Customers who fit ink-jet heads, cameras and sensors to conveyors and test rigs keep asking us for a small manual XY cross slide stage: bolt it down flat, screw the head on, set it by hand, leave it alone. Today they shim brackets. I want at least 60 mm of travel each way, and moves of 0.1 mm have to be easy. The operator should also see the position to the nearest millimetre without fetching a ruler. The head weighs up to 2 kg and shouldn't sink more than 0.2 mm at any fixing hole, anywhere in the travel. Its hoses can pull 30 N along either axis, and the setting must hold. Keep the axes square within 0.1 mm over 50 mm. Someone will force it hard against the end by hand, and nothing may break.

It goes on light brackets, so 850 g at most, and no more than 80 mm high. The machine face has six M6 tapped holes: two 80 mm apart on the centre line, four on a 60 x 20 rectangle about the same centre, long side the same way. Heads need twelve M6 threads. Measured back from the outermost pair, and either side of the centre line: 0 at ±10, 11 at ±11, 14 on the line, 19.5 at ±16, 21.5 at ±7.5, 29 on the line, 29.5 at ±16. At one end of the travel that outermost pair must stand at least 30 mm beyond everything underneath, so the head hangs over the belt.

We'd make 1,500 a year and I'd like to build it for about €80. It lives indoors, dry, with some paper dust, and gets a wipe and a drop of oil. We have the usual machine shop: saws, laser and press brake, welding, CNC lathes and mills, printers for prototypes. Castings, mouldings, extrusions, plating and catalogue parts come from local suppliers.

# The design

**What the overhanging head does to the stage**

The 2 kg head is 20 N, but its lever matters more. The outermost holes must pass the stage's end by 30 mm, so the platform is a cantilever. I place those holes 62 mm from the middle of the upper carriage, which travels 33.5 mm either side of centre. At full reach the load, taken at those holes, is 95.5 mm from the lower slide's axis: 20 x 95.5 = 1,910 N mm, trying to roll the lower carriage. This sets the sag. A hose pulling 30 N at platform height adds 30 x 49.5 = 1,485 N mm, so the lower carriage must take 3.4 N m.

The hoses pull 30 N, so I design the feed for 50 N. A hard hand on a knob gives about 1 N m, which the screw turns into 800 to 1,000 N at the stop, depending on friction.

**Two slides on the same frame, crossed**

| Choice | Taken | Dropped, and why |
|---|---|---|
| Guides | two round rods in plain bushes | ball rails: stiffer and free of play, but bought rails and carriages work against €80; dovetails: need a gib and accurate angled faces |
| Screw position | between the rods, in their plane | below them: two 9 mm bores with 1 mm between add 10 mm a slide, so 89.5 mm high against 80 |
| Platform | offset to the end away from the knob | centred: over 111 mm long to reach the holes, and its other end would pass over the knob, in the way of the fingers |
| Mounting | separate plate across the lower slide | bolting through the base: set across the hole pattern, its 40 mm width misses all six holes; set along it, they lie under the rods and lead screw |

Each slide has a 118 x 40 x 6 mm base and two 8.5 mm end blocks, with 101 mm between them. The carriages are 34 mm long, so the stroke is 101 - 34 = 67 mm. Both slides share one base and one end block design.

The lower carriage widens to a 40 x 40 mm top that clears the end blocks by 0.5 mm. The platform's underside passes 7.5 mm above them, which leaves room for the ends of the head's screws.

**Rod size: sag against mass**

The rods are 7 mm, 20 mm between centres. At full reach one lower rod carries 1,910/20 + 10 = 105 N down and the other 85 N up. With built-in ends and a central load, the first bends 105 x 101³/(192 x 205,000 x 118) = 0.023 mm and the second 0.019 mm. The outer holes then sink (0.042/20) x 95.5 = 0.20 mm from the lower rods alone, and freely hinged ends would give four times that. My estimate for the whole stage is 0.25 to 0.43 mm, still to be tested.

Rods of 10 mm would be four times as stiff, but add (78.5 - 38.5) x 111 x 4 x 0.00785 = 140 g and bring the stage to 880 g. Rods of 8 mm gain a factor of 1.7, which does not secure 0.2 mm either. Rods of 9 mm gain 2.7 and come to about 830 g, before the carriages and end blocks grow to hold them. With 7 mm the sag target is missed, so before release the lower slide must get thicker rods, sized for the whole stage and set further apart to clear the nut, and the sag must be measured. Rods of 10 mm there alone cut its 0.20 mm to 0.05 mm and add 70 g, but may still leave the whole stage at up to 0.43 - 0.15 = 0.28 mm, and the slides will no longer share a base and end block. Even rigid rods there could leave 0.43 - 0.20 = 0.23 mm, so if the measured sag is still over 0.2 mm, the upper base and the platform must be made thicker too. None of this is in the model yet: its lower slide still has the 7 mm rods, 20 mm between centres, and the shared base and end blocks.

**A screw that moves 1 mm a turn and stays put**

An M7 x 1 screw with 20 ticks on the knob gives 0.05 mm a tick. Its lead angle is atan(1/(π x 6.35)) = 2.9 degrees, well below the friction angle, so the load cannot drive it back. At 50 N the torque is 50 x 1/(2π x 0.22) + 50 x 0.15 x 3.25 = 60 N mm, easy for fingers.

Thrust is solid both ways. An 8 mm collar bears on the inside of the knob-end bearing; outside, the knob runs on two washers and is backed by a self-locking M4 nut. The nut sets 0.03 mm of end play, and a set screw on a flat only drives. At 1,000 N the collar presses with 1,000/30.6 = 33 MPa, and the M4 end sees 1,000/8.8 = 114 MPa.

**Locks that also take out the play**

Two M5 thumbscrews in each carriage press flat brass tips on the rods. Finger torque of 0.2 N m gives 200/(0.17 x 5) = 235 N, and at a friction of 0.15 each lock holds 35 N. The heads stay 4 mm clear of the carriage, so the tip always bears first.

**Pieces and processes at 1,500 stages a year**

Cast bodies would still need every bore machined, and these numbers pay poorly for dies, so the bodies are milled from bar.

| Piece | Material | Process, and what it asks |
|---|---|---|
| Mounting plate, bases, end blocks | aluminium 6061-T6, black anodised | milled; rod and bearing seats in one set-up |
| Carriages | the same | milled; guide and nut bores in one set-up |
| Guide rods | hardened shaft steel, chromed | cut from stock shafting, ends tapped in the soft core |
| Guide bushes, drive nuts | phosphor bronze | turned; outside and bore in one chucking |
| Lead screws | steel C45, zinc plated | turned; relief before the collar for the threading tool |
| Knobs | aluminium 6063-T6, black anodised | turned from ribbed extrusion, so the grip comes with the bar |
| Caps | PA6 | injection moulded; even wall, draft, no side cores |
| Thumbscrews | brass C360 | turned from knurled rod |

Bushes and nuts are 8.95 mm in 9 mm bores, held by retaining compound. It cures with the rods and screw in place, so they take up the true pitch and put no hoop stress into the carriage's 1 mm walls.

Bought: sintered bronze bearings 5 x 9 x 4, washers, lock nuts, set screws and M3 screws.

**Assembly, with squaring near the end**

1. Screw the lower base to the mounting plate.
2. Bond nut and bushes into the carriage; run in the lead screw and rods; fit the end blocks with their bearings.
3. Set this unit on the base and screw the blocks from below.
4. Add washers, knob and lock nut; set the end play; tighten the set screw; fit cap and thumbscrews.
5. Screw the upper base snugly to the lower carriage and build the second slide on it.
6. Wind the platform to its far stop, which uncovers the three base screws. Square the axes with an indicator and tighten.

The screws have 0.2 mm of play at a radius of 17.5 mm, which allows 11 mrad either way, or 0.57 mm over 50 mm.

**Check against the brief**

| Target | Verdict |
|---|---|
| Travel 60 mm | met: 67 mm on both axes |
| Moves of 0.1 mm | met in one direction at 0.05 mm a tick; on reversal an estimated 0.06 to 0.14 mm of backlash must be wound out first |
| Position to 1 mm | met by counting ticks: each base has a 100 mm scale without numerals; only the last 0.5 mm at one stop runs off it; the lower one is read from the side, under the upper slide |
| Sag 0.2 mm | missed at full reach: estimated 0.25 to 0.43 mm at the outer holes, plus part of the guide play while the locks are free |
| Hold 30 N | to be tested; two locks give 70 N by calculation |
| Square within 0.1 mm over 50 mm | to be tested on each stage; the adjustment covers it |
| Hard winding into the stop | to be tested at 1,000 N |
| Mass 850 g | met with the 7 mm rods: 740 g, summed over the pieces; open with thicker lower rods: 10 mm ones make it 810 g, with 40 g left for the wider parts around them and any thicker ones above |
| Height 80 mm | met: 69.5 mm |
| Six machine holes, twelve head threads | met; the wider lower base must stay within 60 - 13.5 = 46.5 mm, between the plate's countersinks, or four of the mounting screws can't be fitted |
| Reach 30 mm | met: 95.5 - 59 = 36.5 mm |
| Indoors, paper dust | to be tested; rods and screws are open and rely on the wipe and oil |
| €80 | not costed; plain bushes, stock shafting and the ribbed bar serve it; a lower slide with its own base and end blocks works against it |

Still open: with the locks free, guide play lets the outer holes rock by an estimated 0.07 to 0.39 mm. The head's weight takes up part of that, on top of the sag above, so closer-fitting bushes or wider-set rods must reduce it before release.

Other trade-offs: a full stroke takes 67 turns. The end blocks have no index line, so the dial counts ticks moved and does not give an absolute reading.

design.py (build123d, millimetres) builds the pieces and their assembly, and ends with product, the parts list, where each made piece names the folder of its shop programs. Its other words: bodies: what moves as one, the first standing still; joins: how the copies of a body hold; joints: a tree, each at 0 in the pose drawn; after: joints that move first; holds_by: the pair that keeps a setting, or hand, or load; stops: copies that meet at the end of a range; couples: gears, screws, belts and cables; order: each copy with the way it comes from, and how far; show: about six seconds of the product at work; stands: false if it is held, hung or bolted down; mounted: what a wall, door or bench holds; carries: the load of its use; yearly: how many are made in a year; spec: the ratings, loads, sizes and flows of such a product.

FILE: design.py
"""Manual XY cross slide stage: two screw-driven twin-rod slides, stacked on a mounting plate."""
from math import ceil, radians, tan

from build123d import *


# Slide frame; a slide runs along its own x, with the knob at -x
SLIDE_L, SLIDE_W, BASE_T = 118, 40, 6
BLOCK_T, BLOCK_H = 8.5, 13.5
SPAN = SLIDE_L - 2 * BLOCK_T
AXIS_Z = 13.5  # rods and lead screw, above the base's underside
SCALE_L, TICK_DEPTH = 100, 0.2
TICK_1, TICK_5, TICK_10 = 2, 2.8, 3.2  # lengths of the scale's ticks; like the dial's, they are filled white after anodising

# Fastenings: ISO 273 clearance holes, ISO 10642 countersinks; the steel screws go in with medium threadlocker
M3, M4, M5, M6 = 3, 4, 5, 6
CLEAR = {M3: 3.4, M6: 6.6}
SINK = {M3: 6.72, M6: 13.44}
COUNTERBORE_D, COUNTERBORE_H, BLIND_THREAD, BLIND_DRILL = 6.2, 3.3, 7.5, 9  # for ISO 4762 M3 x 8, plain or knurled
# Three cap screws outside the rods hold each slide. With its carriage wound to the far stop a key reaches them all,
# so a finished slide comes off whole, and the play of their holes lets X be set square to Y with an indicator.
FIX_X, FIX_Y = 10, 15.9
FIX_HOLES = [(0, -FIX_Y), (FIX_X, FIX_Y), (-FIX_X, FIX_Y)]
FOOT_Y = 16  # two screws from below hold each end block, which the carriage centres
FOOT_HOLES = [(i * (SLIDE_L - BLOCK_T) / 2, j * FOOT_Y) for i, j in ((1, 1), (-1, 1), (-1, -1), (1, -1))]

# Guide rods: chromed h6 shafting at its stock size, in H7 seats
ROD_D, ROD_Y = 7, 10
ROD_SEAT, ROD_THREAD, ROD_DRILL, ROD_EDGE = 5, 8.5, 10, 0.7
ROD_L = SPAN + 2 * ROD_SEAT

# Bushes and nut slip into the carriage with retaining compound, which cures while they sit on the fitted rods and screw:
# they keep their size, take the pitch of the rods, and put no hoop stress into the thin walls.
BORE_D, BOND_GAP, SLEEVE_EDGE = 9, 0.05, 0.3
BUSH_L, BUSH_SUNK, BUSH_PLAY = 10, 1, 0.01  # reamed G7
NUT_L, NUT_PASSAGE_D = 20, 7.5  # the nut seats on a step in its bore

# Lead screw M7 x 1 and its bearings
SCREW_D, PITCH, CREST_D, THREAD_DEPTH, ROOT_W = 7, 1, 6.96, 0.6, 0.22  # class 6g, with room for the zinc
RELIEF_D, RELIEF_L, COLLAR_D, END_EDGE = 5.6, 1.5, 8, 0.4
JOURNAL_D, JOURNAL_PLAY, PASSAGE_D = 5, 0.05, 5.5
BEARING_D, BEARING_L, BEARING_TIGHT, BEARING_SEAT = 9, 4, 0.03, 7  # sintered bush ISO 2795, 5 x 9 x 4
SHOULDER_X = SPAN / 2 + BEARING_SEAT - BEARING_L  # where the bearings begin
FAR_X = 0.5 - SHOULDER_X  # the far shoulder stays clear of its bearing
SPINDLE_L, STUD_D, STUD_L, STUD_THREAD = 37.5, M4, 10, 8.8  # the end that carries the knob and its lock nut
FLAT_L, FLAT_DEPTH = 6, 0.5
# Thrust is taken solidly both ways: by the collar on the bearing, and by the knob, whose steel washer runs on a PTFE-faced one.
# A self-locking nut under the cap backs the knob and sets the end play; the set screw only drives.
WASHER_T, NUT_WASHER_T, END_PLAY = 1, 0.8, 0.03
KNOB_X = SLIDE_L / 2 + 2 * WASHER_T + END_PLAY

# Carriages; their origin is the middle of the nut
CAR_L, CAR_BELOW, CAR_ABOVE, CAR_R = 34, 5.5, 5.5, 1
SADDLE_ABOVE, SADDLE_T = 16.5, 10  # the square top of the lower carriage, which passes over the end blocks
SADDLE_HOLES = [(y, -x) for x, y in FIX_HOLES]
TABLE_L, TABLE_T, TABLE_TOP, RISER_T, TABLE_EDGE = 60, 6, 19.5, 6, 0.5
RISER_X = CAR_L / 2 - RISER_T
TABLE_PATTERN = [(21.5, 16), (31.5, 16), (22, 0), (29.5, 7.5), (37, 0), (40, 11), (51, 10)]  # M6, from the riser
TABLE_HOLES = sorted({(RISER_X + x, side * y) for x, y in TABLE_PATTERN for side in (1, -1)})

# Mounting plate
PLATE_L, PLATE_W, PLATE_T, PLATE_R, PLATE_EDGE = 98, 40, 6.5, 2, 0.5
PLATE_PATTERN = [(30, -10), (40, 0), (30, 10)]
PLATE_HOLES = [(side * x, y) for side in (1, -1) for x, y in PLATE_PATTERN]
PLATE_THREADS = [(-y, x) for x, y in FIX_HOLES]

# Knob and cap
KNOB_D, KNOB_L, KNOB_EDGE = 27.5, 32, 1.5
SKIRT_D, SKIRT_L = 26, 13.5
RIBS, RIB_DEPTH, RIB_LAND = 78, 0.4, 0.3
DIAL_TICKS, DIAL_LONG, DIAL_SHORT, DIAL_R, DIAL_DEPTH = 20, 4.5, 3, 0.5, 0.15
GRUB_Z, GRUB_MOUTH_D = 16.5, 5
GRUB_L, GRUB_MOUTH_H = 8, 3
POCKET_D, POCKET_Z = 16, 22  # room for the lock nut and its socket spanner
CAP_D, CAP_EDGE, RECESS_D, RECESS_EDGE = 21, 0.3, 21.3, 0.5
CAP_H, CAP_WALL, CAP_DRAFT = 9, 1, 0.08
FINGER_L, FINGER_W, FINGER_TAPER = 7, 5, 4  # the cap's four spring fingers
BEAD, BEAD_Z, GROOVE_D, GROOVE_W = 0.35, 0.55, 23, 1.2  # the cap's snap

# Thumbscrew
LOCK_D, LOCK_PITCH = M5, 0.8  # ISO 261
HEAD_D, HEAD_H, HEAD_EDGE = 13.5, 5, 0.4
HEAD_RIBS, HEAD_RIB_DEPTH = 42, 0.3  # the straight knurl of the drawn brass rod
SHANK_L, NECK_D, NECK_L, TIP_EDGE = 10.5, 3.9, 2, 0.6  # the flat tip bears on the rod

X_SET, Y_SET, X_DIAL, Y_DIAL = -13, -1.5, 43, 116
HALF_STROKE = (SPAN - CAR_L) / 2

ON_FLOOR = (Align.CENTER, Align.CENTER, Align.MIN)
ROD_HOLES = [(ROD_Y, 0), (-ROD_Y, 0)]


def tick_length(mm):
    return TICK_10 if mm % 10 == 0 else TICK_5 if mm % 5 == 0 else TICK_1


def rib_outline(d, ribs, depth):
    """Section of a grip: flat crests between V grooves."""
    rib = [(d / 2 - depth, -0.5), (d / 2, -RIB_LAND / 2), (d / 2, RIB_LAND / 2)]
    return [Vector(r, 0).rotate(Axis.Z, (i + share) * 360 / ribs) for i in range(ribs) for r, share in rib]


def make_mounting_plate():
    with BuildPart() as plate:
        with BuildSketch():
            RectangleRounded(PLATE_L, PLATE_W, PLATE_R)
        extrude(amount=PLATE_T)
        chamfer(plate.edges().group_by(Axis.Z)[-1], PLATE_EDGE)
        with Locations((0, 0, PLATE_T)):
            with Locations(*PLATE_HOLES):  # for ISO 10642 M6
                CounterSinkHole(CLEAR[M6] / 2, SINK[M6] / 2, counter_sink_angle=90)
            with Locations(*PLATE_THREADS):
                Hole(M3 / 2)
    return plate.part


def make_base():
    with BuildPart() as base:
        Box(SLIDE_L, SLIDE_W, BASE_T, align=ON_FLOOR)
        with Locations((0, 0, BASE_T)), Locations(*FIX_HOLES):
            CounterBoreHole(CLEAR[M3] / 2, COUNTERBORE_D / 2, COUNTERBORE_H)
        with Locations(-Plane.XY), Locations(*FOOT_HOLES):
            CounterBoreHole(CLEAR[M3] / 2, COUNTERBORE_D / 2, COUNTERBORE_H)
        for length in (TICK_1, TICK_5, TICK_10):  # V grooves down the front edge
            with BuildSketch(Plane.XY.offset(BASE_T)):
                with Locations(*[(mm - SCALE_L / 2, -SLIDE_W / 2) for mm in range(SCALE_L + 1) if tick_length(mm) == length]):
                    RegularPolygon(TICK_DEPTH, 4)
            extrude(amount=-length, mode=Mode.SUBTRACT)
    return base.part


def make_end_block():
    """Origin: on the screw's axis, in the inner face."""
    foot = BASE_T - AXIS_Z
    with BuildPart() as block:
        with Locations((-BLOCK_T / 2, 0, foot)):
            Box(BLOCK_T, SLIDE_W, BLOCK_H, align=ON_FLOOR)
        with Locations(Plane.YZ):
            CounterBoreHole(PASSAGE_D / 2, BEARING_D / 2, BEARING_SEAT)
            with Locations(*ROD_HOLES):
                Hole(ROD_D / 2, ROD_SEAT)
        with Locations(-Plane.YZ.offset(-BLOCK_T)), Locations(*ROD_HOLES):
            CounterSinkHole(CLEAR[M3] / 2, SINK[M3] / 2, counter_sink_angle=90)
        with Locations((-BLOCK_T / 2, FOOT_Y, foot), (-BLOCK_T / 2, -FOOT_Y, foot)):
            Hole(M3 / 2, BLIND_DRILL)
    return block.part


def carriage_holes():
    """Seats for the nut and the guide bushes, and a tapped lock hole to each rod."""
    with BuildPart() as holes:
        with Locations(Plane.YZ):
            with Locations(*ROD_HOLES):
                Cylinder(BORE_D / 2, CAR_L)
            Cylinder(NUT_PASSAGE_D / 2, CAR_L)
        with Locations(Plane.YZ.offset(-CAR_L / 2)):
            Cylinder(BORE_D / 2, (CAR_L + NUT_L) / 2, align=ON_FLOOR)
        with Locations(Plane.XZ.offset(ROD_Y), (-Plane.XZ).offset(ROD_Y)):
            Cylinder(LOCK_D / 2, SLIDE_W / 2 - ROD_Y, align=ON_FLOOR)
    return holes.part


def make_lower_carriage():
    with BuildPart() as carriage:
        with BuildSketch(Plane.XY.offset(-CAR_BELOW)):
            RectangleRounded(CAR_L, SLIDE_W, CAR_R)
        extrude(amount=CAR_BELOW + SADDLE_ABOVE)
        with BuildSketch(Plane.XY.offset(SADDLE_ABOVE)):
            RectangleRounded(SLIDE_W, SLIDE_W, CAR_R)
        extrude(amount=-SADDLE_T)
        add(carriage_holes(), mode=Mode.SUBTRACT)
        with Locations((0, 0, SADDLE_ABOVE)), Locations(*SADDLE_HOLES):
            Hole(M3 / 2, BLIND_DRILL)
    return carriage.part


def make_platform_carriage():
    """Carriage, riser and platform in one piece."""
    left, right, under = -CAR_L / 2, RISER_X + TABLE_L, TABLE_TOP - TABLE_T
    with BuildPart() as carriage:
        with BuildSketch(Plane.XZ):
            Polygon((left, -CAR_BELOW), (-left, -CAR_BELOW), (-left, under), (right, under), (right, TABLE_TOP),
                    (RISER_X, TABLE_TOP), (RISER_X, CAR_ABOVE), (left, CAR_ABOVE), align=None)
        extrude(amount=SLIDE_W / 2, both=True)
        upright = carriage.edges().filter_by(Axis.Z).group_by(Axis.X)
        fillet(upright[0] + upright[-1], CAR_R)
        chamfer(carriage.edges().group_by(Axis.Z)[-1].sort_by(Axis.X)[1:], TABLE_EDGE)
        add(carriage_holes(), mode=Mode.SUBTRACT)
        with Locations((0, 0, TABLE_TOP)), Locations(*TABLE_HOLES):  # ISO 261 M6
            Hole(M6 / 2, TABLE_T)
    return carriage.part


def make_guide_rod():
    with BuildPart() as rod:
        Cylinder(ROD_D / 2, ROD_L)
        chamfer(rod.edges().filter_by(GeomType.CIRCLE), ROD_EDGE)
        with Locations((0, 0, ROD_L / 2), (0, 0, -ROD_L / 2)):
            Hole(M3 / 2, ROD_DRILL)
    return rod.part


def make_lead_screw():
    """Along z, about the middle of the slide; the knob goes on at +z."""
    r, root, journal = CREST_D / 2, SCREW_D / 2 - THREAD_DEPTH, (JOURNAL_D - JOURNAL_PLAY) / 2
    far, near, relief, stud = FAR_X - BEARING_L, SHOULDER_X + SPINDLE_L, SPAN / 2, STUD_D / 2
    flank = (r + 0.1 - root) * tan(radians(30))
    with BuildPart() as groove:  # one turn of the ISO 261 thread
        with BuildSketch(Plane.XZ):
            Polygon((root, -ROOT_W / 2), (r + 0.1, -ROOT_W / 2 - flank), (r + 0.1, ROOT_W / 2 + flank), (root, ROOT_W / 2), align=None)
        sweep(path=Edge.make_helix(PITCH, PITCH, r), is_frenet=True)
    with BuildPart() as screw:
        with BuildSketch(Plane.XZ):
            Polygon((0, far), (journal - END_EDGE, far), (journal, far + END_EDGE), (journal, FAR_X), (RELIEF_D / 2, FAR_X),
                    (r, FAR_X + r - RELIEF_D / 2), (r, relief), (RELIEF_D / 2, relief), (RELIEF_D / 2, relief + RELIEF_L),
                    (COLLAR_D / 2, relief + RELIEF_L), (COLLAR_D / 2, SHOULDER_X), (journal, SHOULDER_X),
                    (journal, near - STUD_L - END_EDGE), (stud, near - STUD_L), (stud, near - END_EDGE), (stud - END_EDGE, near),
                    (0, near), align=None)
        revolve(axis=Axis.Z)
        with Locations(*[(0, 0, z) for z in range(round(FAR_X) - PITCH, ceil(relief), PITCH)]):
            add(groove.part, mode=Mode.SUBTRACT)
        with Locations((JOURNAL_D / 2, 0, KNOB_X + GRUB_Z)):
            Box(2 * FLAT_DEPTH, JOURNAL_D, FLAT_L, mode=Mode.SUBTRACT)
    return screw.part


def sleeve(bore, length):
    with BuildPart() as bronze:
        Cylinder((BORE_D - BOND_GAP) / 2, length)
        chamfer(bronze.edges().filter_by(GeomType.CIRCLE), SLEEVE_EDGE)
        Hole(bore / 2)
    return bronze.part


def make_drive_nut():
    return sleeve(SCREW_D, NUT_L)


def make_guide_bush():
    return sleeve(ROD_D + BUSH_PLAY, BUSH_L)


def make_knob():
    """Along z from the dial's face; the set screw lies on +x, in line with the zero tick."""
    r, skirt, step = KNOB_D / 2, SKIRT_D / 2, (KNOB_D - SKIRT_D) / 2
    recess, floor = RECESS_D / 2, KNOB_L - CAP_H
    with BuildPart() as knob:
        with BuildSketch():
            Polygon(*rib_outline(KNOB_D, RIBS, RIB_DEPTH), align=None)
        extrude(amount=KNOB_L)
        with BuildSketch(Plane.XZ):
            Polygon((JOURNAL_D / 2, 0), (skirt, 0), (skirt, SKIRT_L), (r + step, SKIRT_L + 2 * step),
                    (r + step, KNOB_L - KNOB_EDGE - step), (r - KNOB_EDGE, KNOB_L),
                    (recess + RECESS_EDGE, KNOB_L), (recess, KNOB_L - RECESS_EDGE), (recess, floor + GROOVE_W),
                    (GROOVE_D / 2, floor + GROOVE_W), (GROOVE_D / 2, floor), (POCKET_D / 2, floor),
                    (POCKET_D / 2, POCKET_Z), (JOURNAL_D / 2, POCKET_Z), align=None)
        revolve(axis=Axis.Z, mode=Mode.INTERSECT)
        for start, length in ((0, DIAL_LONG), (360 / DIAL_TICKS, DIAL_SHORT)):
            with PolarLocations(skirt + DIAL_R - DIAL_DEPTH, DIAL_TICKS // 2, start):
                Cylinder(DIAL_R, length, align=ON_FLOOR, mode=Mode.SUBTRACT)
        with Locations(Plane((r, 0, GRUB_Z), z_dir=(1, 0, 0))):
            CounterBoreHole(M4 / 2, GRUB_MOUTH_D / 2, GRUB_MOUTH_H, depth=r)
    return knob.part


def cap_notches():
    """The gaps between the cap's fingers."""
    with BuildPart() as notches:
        with BuildSketch(), GridLocations(CAP_D / 2 + FINGER_W, CAP_D / 2 + FINGER_W, 2, 2):
            Rectangle(CAP_D / 2, CAP_D / 2)
        extrude(amount=FINGER_L, taper=FINGER_TAPER)
        fillet(notches.edges().group_by(Axis.Z)[-1], CAP_WALL / 2)
    return notches.part


def make_cap():
    """A notched cup; the beads on its fingers snap into the knob's groove, and a blade in the seam lifts it out."""
    r, bead, inside, ceiling = CAP_D / 2, RECESS_D / 2 + BEAD, CAP_D / 2 - CAP_WALL, CAP_H - CAP_WALL
    with BuildPart() as cap:
        with BuildSketch(Plane.XZ) as section:
            Polygon((inside + CAP_DRAFT, 0), (r, 0), (bead, BEAD_Z), (bead, GROOVE_W - BEAD),
                    (r + CAP_DRAFT, GROOVE_W - BEAD + bead - r - CAP_DRAFT), (r, CAP_H - CAP_EDGE), (r - CAP_EDGE, CAP_H),
                    (0, CAP_H), (0, ceiling), (inside, ceiling), align=None)
            fillet(section.vertices().sort_by_distance((inside, ceiling))[0], CAP_WALL / 2)
        revolve(axis=Axis.Z)
        add(cap_notches(), mode=Mode.SUBTRACT)
    return cap.part


def make_thumbscrew():
    """Origin: under the head; the shank points to -z."""
    r, shank, neck = HEAD_D / 2, LOCK_D / 2, NECK_D / 2
    with BuildPart() as screw:
        with BuildSketch(Plane.XY.offset(-SHANK_L)):
            Polygon(*rib_outline(HEAD_D, HEAD_RIBS, HEAD_RIB_DEPTH), align=None)
        extrude(amount=SHANK_L + HEAD_H)
        with BuildSketch(Plane.XZ):
            Polygon((0, -SHANK_L), (shank - TIP_EDGE, -SHANK_L), (shank, TIP_EDGE - SHANK_L), (shank, -NECK_L),
                    (neck, -NECK_L), (neck, 0), (r - HEAD_EDGE, 0), (r - HEAD_EDGE + HEAD_H / 2, HEAD_H / 2),
                    (r - HEAD_EDGE, HEAD_H), (0, HEAD_H), align=None)
        revolve(axis=Axis.Z, mode=Mode.INTERSECT)
    return screw.part


def make_ring(bore, outside, length):
    """Bought bearings and washers."""
    with BuildPart() as ring:
        Cylinder(outside / 2, length, align=ON_FLOOR)
        Hole(bore / 2)
    return ring.part


def make_lock_nut(d, key, hexagon_h, height):
    """Bought nut with a nylon insert."""
    with BuildPart() as nut:
        with BuildSketch():
            RegularPolygon(key / 2, 6, major_radius=False)
        extrude(amount=hexagon_h)
        Cylinder(0.45 * key, height, align=ON_FLOOR)
        Hole(d / 2)
    return nut.part


def make_screw(d, length, head_d, head_h, key, countersunk=False):
    """Bought socket screws; a set screw has a head of no height."""
    if countersunk:
        head = [(d / 2, -head_h), (head_d / 2, 0), (0, 0)]
    else:
        head = [(d / 2, 0), (head_d / 2, 0), (head_d / 2, head_h), (0, head_h)] if head_h else [(d / 2, 0), (0, 0)]
    with BuildPart() as screw:
        with BuildSketch(Plane.XZ):
            Polygon((0, -length), (0.4 * d, -length), (d / 2, 0.1 * d - length), *head, align=None)
        revolve(axis=Axis.Z)
        with BuildSketch(Plane.XY.offset(head[-1][1])):
            RegularPolygon(key / 2, 6, major_radius=False)
        extrude(amount=-0.45 * d, mode=Mode.SUBTRACT)
    return screw.part


# Places of the two slides, the lower one first
LOWER_Z = PLATE_T + AXIS_Z
UPPER_Z = LOWER_Z + SADDLE_ABOVE + AXIS_Z
MID_Y = -Y_SET  # the upper slide stands on y = 0

if __name__ == "__main__":
    slides = [Pos(0, MID_Y, LOWER_Z) * Rot(0, 0, 90), Pos(0, 0, UPPER_Z)]
    carriages = [slide * Pos(x, 0, 0) for slide, x in zip(slides, (Y_SET, X_SET))]
    blocks = [slide * Rot(0, 0, turn) * Pos(-SPAN / 2, 0, 0) for slide in slides for turn in (0, 180)]
    to_knob = Rot(0, -90, 0)
    spindles = [slide * Rot(dial, 0, 0) * to_knob for slide, dial in zip(slides, (Y_DIAL, X_DIAL))]
    knobs = [spindle * Pos(0, 0, KNOB_X) for spindle in spindles]
    sides = (-ROD_Y, ROD_Y)
    lock_y = ROD_Y + ROD_D / 2 + SHANK_L

    base, block, rod, lead_screw, nut = make_base(), make_end_block(), make_guide_rod(), make_lead_screw(), make_drive_nut()
    knob, cap, thumbscrew, bush = make_knob(), make_cap(), make_thumbscrew(), make_guide_bush()
    bearing = make_ring(JOURNAL_D, BEARING_D + BEARING_TIGHT, BEARING_L)
    washer, nut_washer, lock_nut = make_ring(5.3, 10, WASHER_T), make_ring(4.3, 9, NUT_WASHER_T), make_lock_nut(STUD_D, 7, 3.2, 5)
    cap_screw, rod_screw = make_screw(M3, 8, 5.5, 3, 2.5), make_screw(M3, 10, SINK[M3], 1.86, 2, True)
    set_screw = make_screw(M4, GRUB_L, M4, 0, 2)

    assembly = Compound(children=[
        Pos(0, MID_Y, 0) * make_mounting_plate(),  # Mounting plate-1
        *[s * Pos(0, 0, -AXIS_Z) * base for s in slides],  # Base
        *[b * block for b in blocks],  # End block
        carriages[0] * make_lower_carriage(),  # Lower carriage-1
        carriages[1] * make_platform_carriage(),  # Platform carriage-1
        *[s * Pos(0, y, 0) * to_knob * rod for s in slides for y in sides],  # Guide rod
        *[s * lead_screw for s in spindles],  # Lead screw
        *[c * to_knob * nut for c in carriages],  # Drive nut
        *[k * knob for k in knobs],  # Knob
        *[k * Pos(0, 0, KNOB_L - CAP_H) * cap for k in knobs],  # Cap
        *[c * Rot(tilt, 0, 0) * Pos(0, 0, lock_y) * thumbscrew for c in carriages for tilt in (90, -90)],  # Thumbscrew
        *[c * Pos(0, y, 0) * Rot(0, end, 0) * Pos(0, 0, CAR_L / 2 - BUSH_SUNK - BUSH_L / 2) * bush
          for c in carriages for end in (-90, 90) for y in sides],  # Guide bush
        *[b * Pos(BEARING_L - BEARING_SEAT, 0, 0) * to_knob * bearing for b in blocks],  # Screw bearing
        *[s * Pos(0, 0, SLIDE_L / 2) * washer for s in spindles],  # Slide washer
        *[k * Pos(0, 0, -WASHER_T) * washer for k in knobs],  # Thrust washer
        *[k * Pos(0, 0, POCKET_Z) * nut_washer for k in knobs],  # Nut washer
        *[k * Pos(0, 0, POCKET_Z + NUT_WASHER_T) * lock_nut for k in knobs],  # Lock nut
        *[k * Pos(JOURNAL_D / 2 - FLAT_DEPTH + GRUB_L, 0, GRUB_Z) * Rot(0, 90, 0) * set_screw for k in knobs],  # Set screw
        *[s * Pos(x, y, BASE_T - COUNTERBORE_H - AXIS_Z) * cap_screw for s in slides for x, y in FIX_HOLES],  # Base screw
        *[b * Pos(-BLOCK_T, y, 0) * to_knob * rod_screw for b in blocks for y in sides],  # Rod screw
        *[b * Pos(-BLOCK_T / 2, y, COUNTERBORE_H - AXIS_Z) * Rot(180, 0, 0) * cap_screw
          for b in blocks for y in (-FOOT_Y, FOOT_Y)],  # Block screw
    ])


def per_slide(n, **counts):
    """Names of the copies on slide n: 1 is the lower, 2 the upper."""
    return [f"{name.replace('_', ' ')}-{(n - 1) * count + i + 1}" for name, count in counts.items() for i in range(count)]


def put(names, way, travel=15):
    return {"put": names, "from": list(way), "travel": travel}


def slide_steps(n, carriage, front, side):
    """Order of assembly of one slide; front points to its knob, side to its scale. The base screws are tightened after squaring."""
    back, up, down = -front, (0, 0, 1), (0, 0, -1)
    bushes, bearings, ends = per_slide(n, Guide_bush=4), per_slide(n, Screw_bearing=2), per_slide(n, End_block=2)
    rod_screws, feet, locks = per_slide(n, Rod_screw=4), per_slide(n, Block_screw=4), per_slide(n, Thumbscrew=2)
    grub = (Rot(0, 0, 90 * (2 - n)) * Rot((Y_DIAL, X_DIAL)[n - 1], 0, 0) * Pos(0, 0, 1)).position
    return [
        put([f"Base-{n}"], up), put(per_slide(n, Base_screw=3), up),
        {"group": f"slide {n}", "steps": [
            {"put": [carriage]}, put([f"Drive nut-{n}"], front, 30), put(bushes[:2], front), put(bushes[2:], back),
            {**put([f"Lead screw-{n}"], front, 80), "lead": PITCH, "at": [0, 0, (LOWER_Z, UPPER_Z)[n - 1]]},
            put(per_slide(n, Guide_rod=2), front, 90),
            {"group": f"knob end {n}", "steps": [{"put": [ends[0]]}, put([bearings[0]], back)]},
            put([f"@knob end {n}"], front, 45), put(rod_screws[:2], front),
            {"group": f"far end {n}", "steps": [{"put": [ends[1]]}, put([bearings[1]], front)]},
            put([f"@far end {n}"], back), put(rod_screws[2:], back)]},
        put([f"@slide {n}"], up, 30), put(feet, down),
        *[put([name], front, 35) for name in per_slide(n, Slide_washer=1, Thrust_washer=1, Knob=1, Nut_washer=1, Lock_nut=1)],
        put([f"Set screw-{n}"], grub), put([f"Cap-{n}"], front), put(locks[:1], side), put(locks[1:], -side)]


def thread(male, d, pitch, start, end):
    return {"male": male, "d": d, "pitch": pitch, "from": start, "to": end}


def lock(name, on, at, axis):
    """A thumbscrew: tight on its rod at 0, free at half a turn, out of its thread after nine turns."""
    return {"name": name, "type": "screw", "on": on, "moves": name, "at": at, "axis": axis, "pitch": LOCK_PITCH,
            "range": [0, 9 * 360], "comes_out": True}


BLACK = {"material": "aluminium 6061-T6", "finish": "black anodised"}
LOCK_THREADS = [thread(False, LOCK_D, LOCK_PITCH, [0, s * SLIDE_W / 2, 0], [0, s * (ROD_Y + BORE_D / 2), 0]) for s in (1, -1)]
X_RANGE, Y_RANGE = ([-HALF_STROKE - at, HALF_STROKE - at] for at in (X_SET, Y_SET))
X_FREE, Y_FREE = {"x lock front": 180, "x lock rear": 180}, {"y lock right": 180, "y lock left": 180}
TURN = 360 / PITCH
REACH = SLIDE_L / 2 + KNOB_X + KNOB_L

product = {
    "name": "Manual XY cross slide stage",
    "yearly": 1500,
    "pieces": {
        "Mounting plate": {"folder": "mounting_plate", **BLACK},
        "Base": {"folder": "base", **BLACK},
        "End block": {"folder": "end_block", **BLACK},
        "Lower carriage": {"folder": "lower_carriage", **BLACK, "threads": LOCK_THREADS},
        "Platform carriage": {"folder": "platform_carriage", **BLACK, "threads": LOCK_THREADS},
        "Guide rod": {"folder": "guide_rod", "material": "hardened shaft steel", "finish": "chrome"},
        "Guide bush": {"folder": "guide_bush", "material": "phosphor bronze", "finish": "bronze"},
        "Lead screw": {"folder": "lead_screw", "material": "steel C45", "finish": "zinc steel",
                       "threads": [thread(True, SCREW_D, PITCH, [0, 0, FAR_X], [0, 0, SPAN / 2]),
                                   thread(True, STUD_D, 0.7, [0, 0, SHOULDER_X + SPINDLE_L - STUD_THREAD], [0, 0, SHOULDER_X + SPINDLE_L])]},
        "Drive nut": {"folder": "drive_nut", "material": "phosphor bronze", "finish": "bronze",
                      "threads": [thread(False, SCREW_D, PITCH, [0, 0, -NUT_L / 2], [0, 0, NUT_L / 2])]},
        "Knob": {"folder": "knob", **BLACK, "material": "aluminium 6063-T6"},
        "Cap": {"folder": "cap", "material": "PA6", "finish": "#8f9494 plastic"},
        "Thumbscrew": {"folder": "thumbscrew", "material": "brass C360", "finish": "brass",
                       "threads": [thread(True, LOCK_D, LOCK_PITCH, [0, 0, -SHANK_L], [0, 0, -NECK_L])]},
        "Screw bearing": {"bought": "sintered bronze bush 5x9x4", "material": "bronze", "finish": "bronze"},
        "Thrust washer": {"bought": "ISO7089 M5"},
        "Slide washer": {"bought": "PTFE-faced plated steel thrust washer 5.3x10x1", "material": "steel", "finish": "zinc steel"},
        "Nut washer": {"bought": "ISO7089 M4"},
        "Lock nut": {"bought": "ISO10511 M4"},
        "Set screw": {"bought": "cup point set screw ISO 4029 M4x8", "material": "steel", "finish": "blackened steel",
                      "threads": [thread(True, M4, 0.7, [0, 0, 0], [0, 0, -GRUB_L])]},
        "Base screw": {"bought": "ISO4762 M3x8", "finish": "blackened steel"},
        "Rod screw": {"bought": "ISO10642 M3x10", "finish": "blackened steel"},
        "Block screw": {"bought": "ISO4762 M3x8", "finish": "blackened steel"},
    },
    "bodies": {
        "frame": ["Mounting plate-1"],
        "saddle": ["Lower carriage-1", *per_slide(1, Drive_nut=1, Guide_bush=4),
                   *per_slide(2, Base=1, Base_screw=3, End_block=2, Block_screw=4, Screw_bearing=2, Guide_rod=2, Rod_screw=4, Slide_washer=1)],
        "platform": ["Platform carriage-1", *per_slide(2, Drive_nut=1, Guide_bush=4)],
        **{f"{axis} spindle": per_slide(n, Lead_screw=1, Knob=1, Cap=1, Set_screw=1, Thrust_washer=1, Nut_washer=1, Lock_nut=1)
           for n, axis in ((1, "y"), (2, "x"))},
        "y lock right": ["Thumbscrew-1"], "y lock left": ["Thumbscrew-2"],
        "x lock front": ["Thumbscrew-3"], "x lock rear": ["Thumbscrew-4"],
    },
    "joins": [
        *[[part, carriage, "glue"] for n, carriage in ((1, "Lower carriage-1"), (2, "Platform carriage-1"))
          for part in per_slide(n, Drive_nut=1, Guide_bush=4)],
        *[[f"Screw bearing-{n}", f"End block-{n}", "press"] for n in (1, 2, 3, 4)],
        *[[f"Cap-{n}", f"Knob-{n}", "snap"] for n in (1, 2)],
    ],
    "joints": [
        {"name": "y knob", "type": "hinge", "on": "frame", "moves": "y spindle", "at": [0, -SPAN / 2, LOWER_Z], "axis": [0, -1, 0],
         "range": [TURN * y for y in Y_RANGE], "after": Y_FREE},  # the thread locks itself
        {"name": "y", "type": "slide", "on": "frame", "moves": "saddle", "at": [0, 0, LOWER_Z], "axis": [0, 1, 0],
         "range": Y_RANGE, "after": Y_FREE, "holds_by": ["Thumbscrew-1", "Guide rod-1"]},  # Thumbscrew-2 clamps as well
        {"name": "x knob", "type": "hinge", "on": "saddle", "moves": "x spindle", "at": [-SPAN / 2, 0, UPPER_Z], "axis": [-1, 0, 0],
         "range": [TURN * x for x in X_RANGE], "after": X_FREE},
        {"name": "x", "type": "slide", "on": "saddle", "moves": "platform", "at": [X_SET, 0, UPPER_Z], "axis": [1, 0, 0],
         "range": X_RANGE, "after": X_FREE, "holds_by": ["Thumbscrew-3", "Guide rod-3"]},  # Thumbscrew-4 clamps as well
        lock("y lock right", "saddle", [SLIDE_W / 2, 0, LOWER_Z], [1, 0, 0]),
        lock("y lock left", "saddle", [-SLIDE_W / 2, 0, LOWER_Z], [-1, 0, 0]),
        lock("x lock front", "platform", [X_SET, -SLIDE_W / 2, UPPER_Z], [0, -1, 0]),
        lock("x lock rear", "platform", [X_SET, SLIDE_W / 2, UPPER_Z], [0, 1, 0]),
    ],
    "couples": [
        {"follows": "y", "drive": "y knob", "ratio": 1 / TURN, "between": ["Drive nut-1", "Lead screw-1"]},
        {"follows": "x", "drive": "x knob", "ratio": 1 / TURN, "between": ["Drive nut-2", "Lead screw-2"]},
    ],
    "stops": [
        *[{"joint": "y", "at": at, "between": ["Lower carriage-1", end]} for at, end in zip(Y_RANGE, per_slide(1, End_block=2))],
        *[{"joint": "x", "at": at, "between": ["Platform carriage-1", end]} for at, end in zip(X_RANGE, per_slide(2, End_block=2))],
    ],
    "order": [
        {"put": ["Mounting plate-1"]},
        *slide_steps(1, "Lower carriage-1", Vector(0, -1, 0), Vector(1, 0, 0)),
        *slide_steps(2, "Platform carriage-1", Vector(-1, 0, 0), Vector(0, -1, 0)),
    ],
    "show": [
        {"move": {**X_FREE, **Y_FREE}, "seconds": 0.7},
        {"move": {"x knob": 36 * TURN}, "seconds": 2.4},
        {"move": {"y knob": -22 * TURN}, "seconds": 2.2},
        {"move": dict.fromkeys([*X_FREE, *Y_FREE], 0), "seconds": 0.7},
    ],
    "carries": [{"on": ["Platform carriage-1"], "newtons": 20}],  # a print head or a sensor
    "stands": False,
    "mounted": ["Mounting plate-1"],
    "spec": {
        "size": [REACH, REACH, UPPER_Z + TABLE_TOP],
        "grams": 740,
        "mates": [["Platform carriage-1", "M6"], ["Mounting plate-1", "holes 80"]],  # four more mounting holes lie on 60 x 20
        "work": [{"drive": "x knob", "by": "finger", "out": "x", "travel": 2 * HALF_STROKE, "newtons": 50},
                 {"drive": "y knob", "by": "finger", "out": "y", "travel": 2 * HALF_STROKE, "newtons": 50}],
    },
}
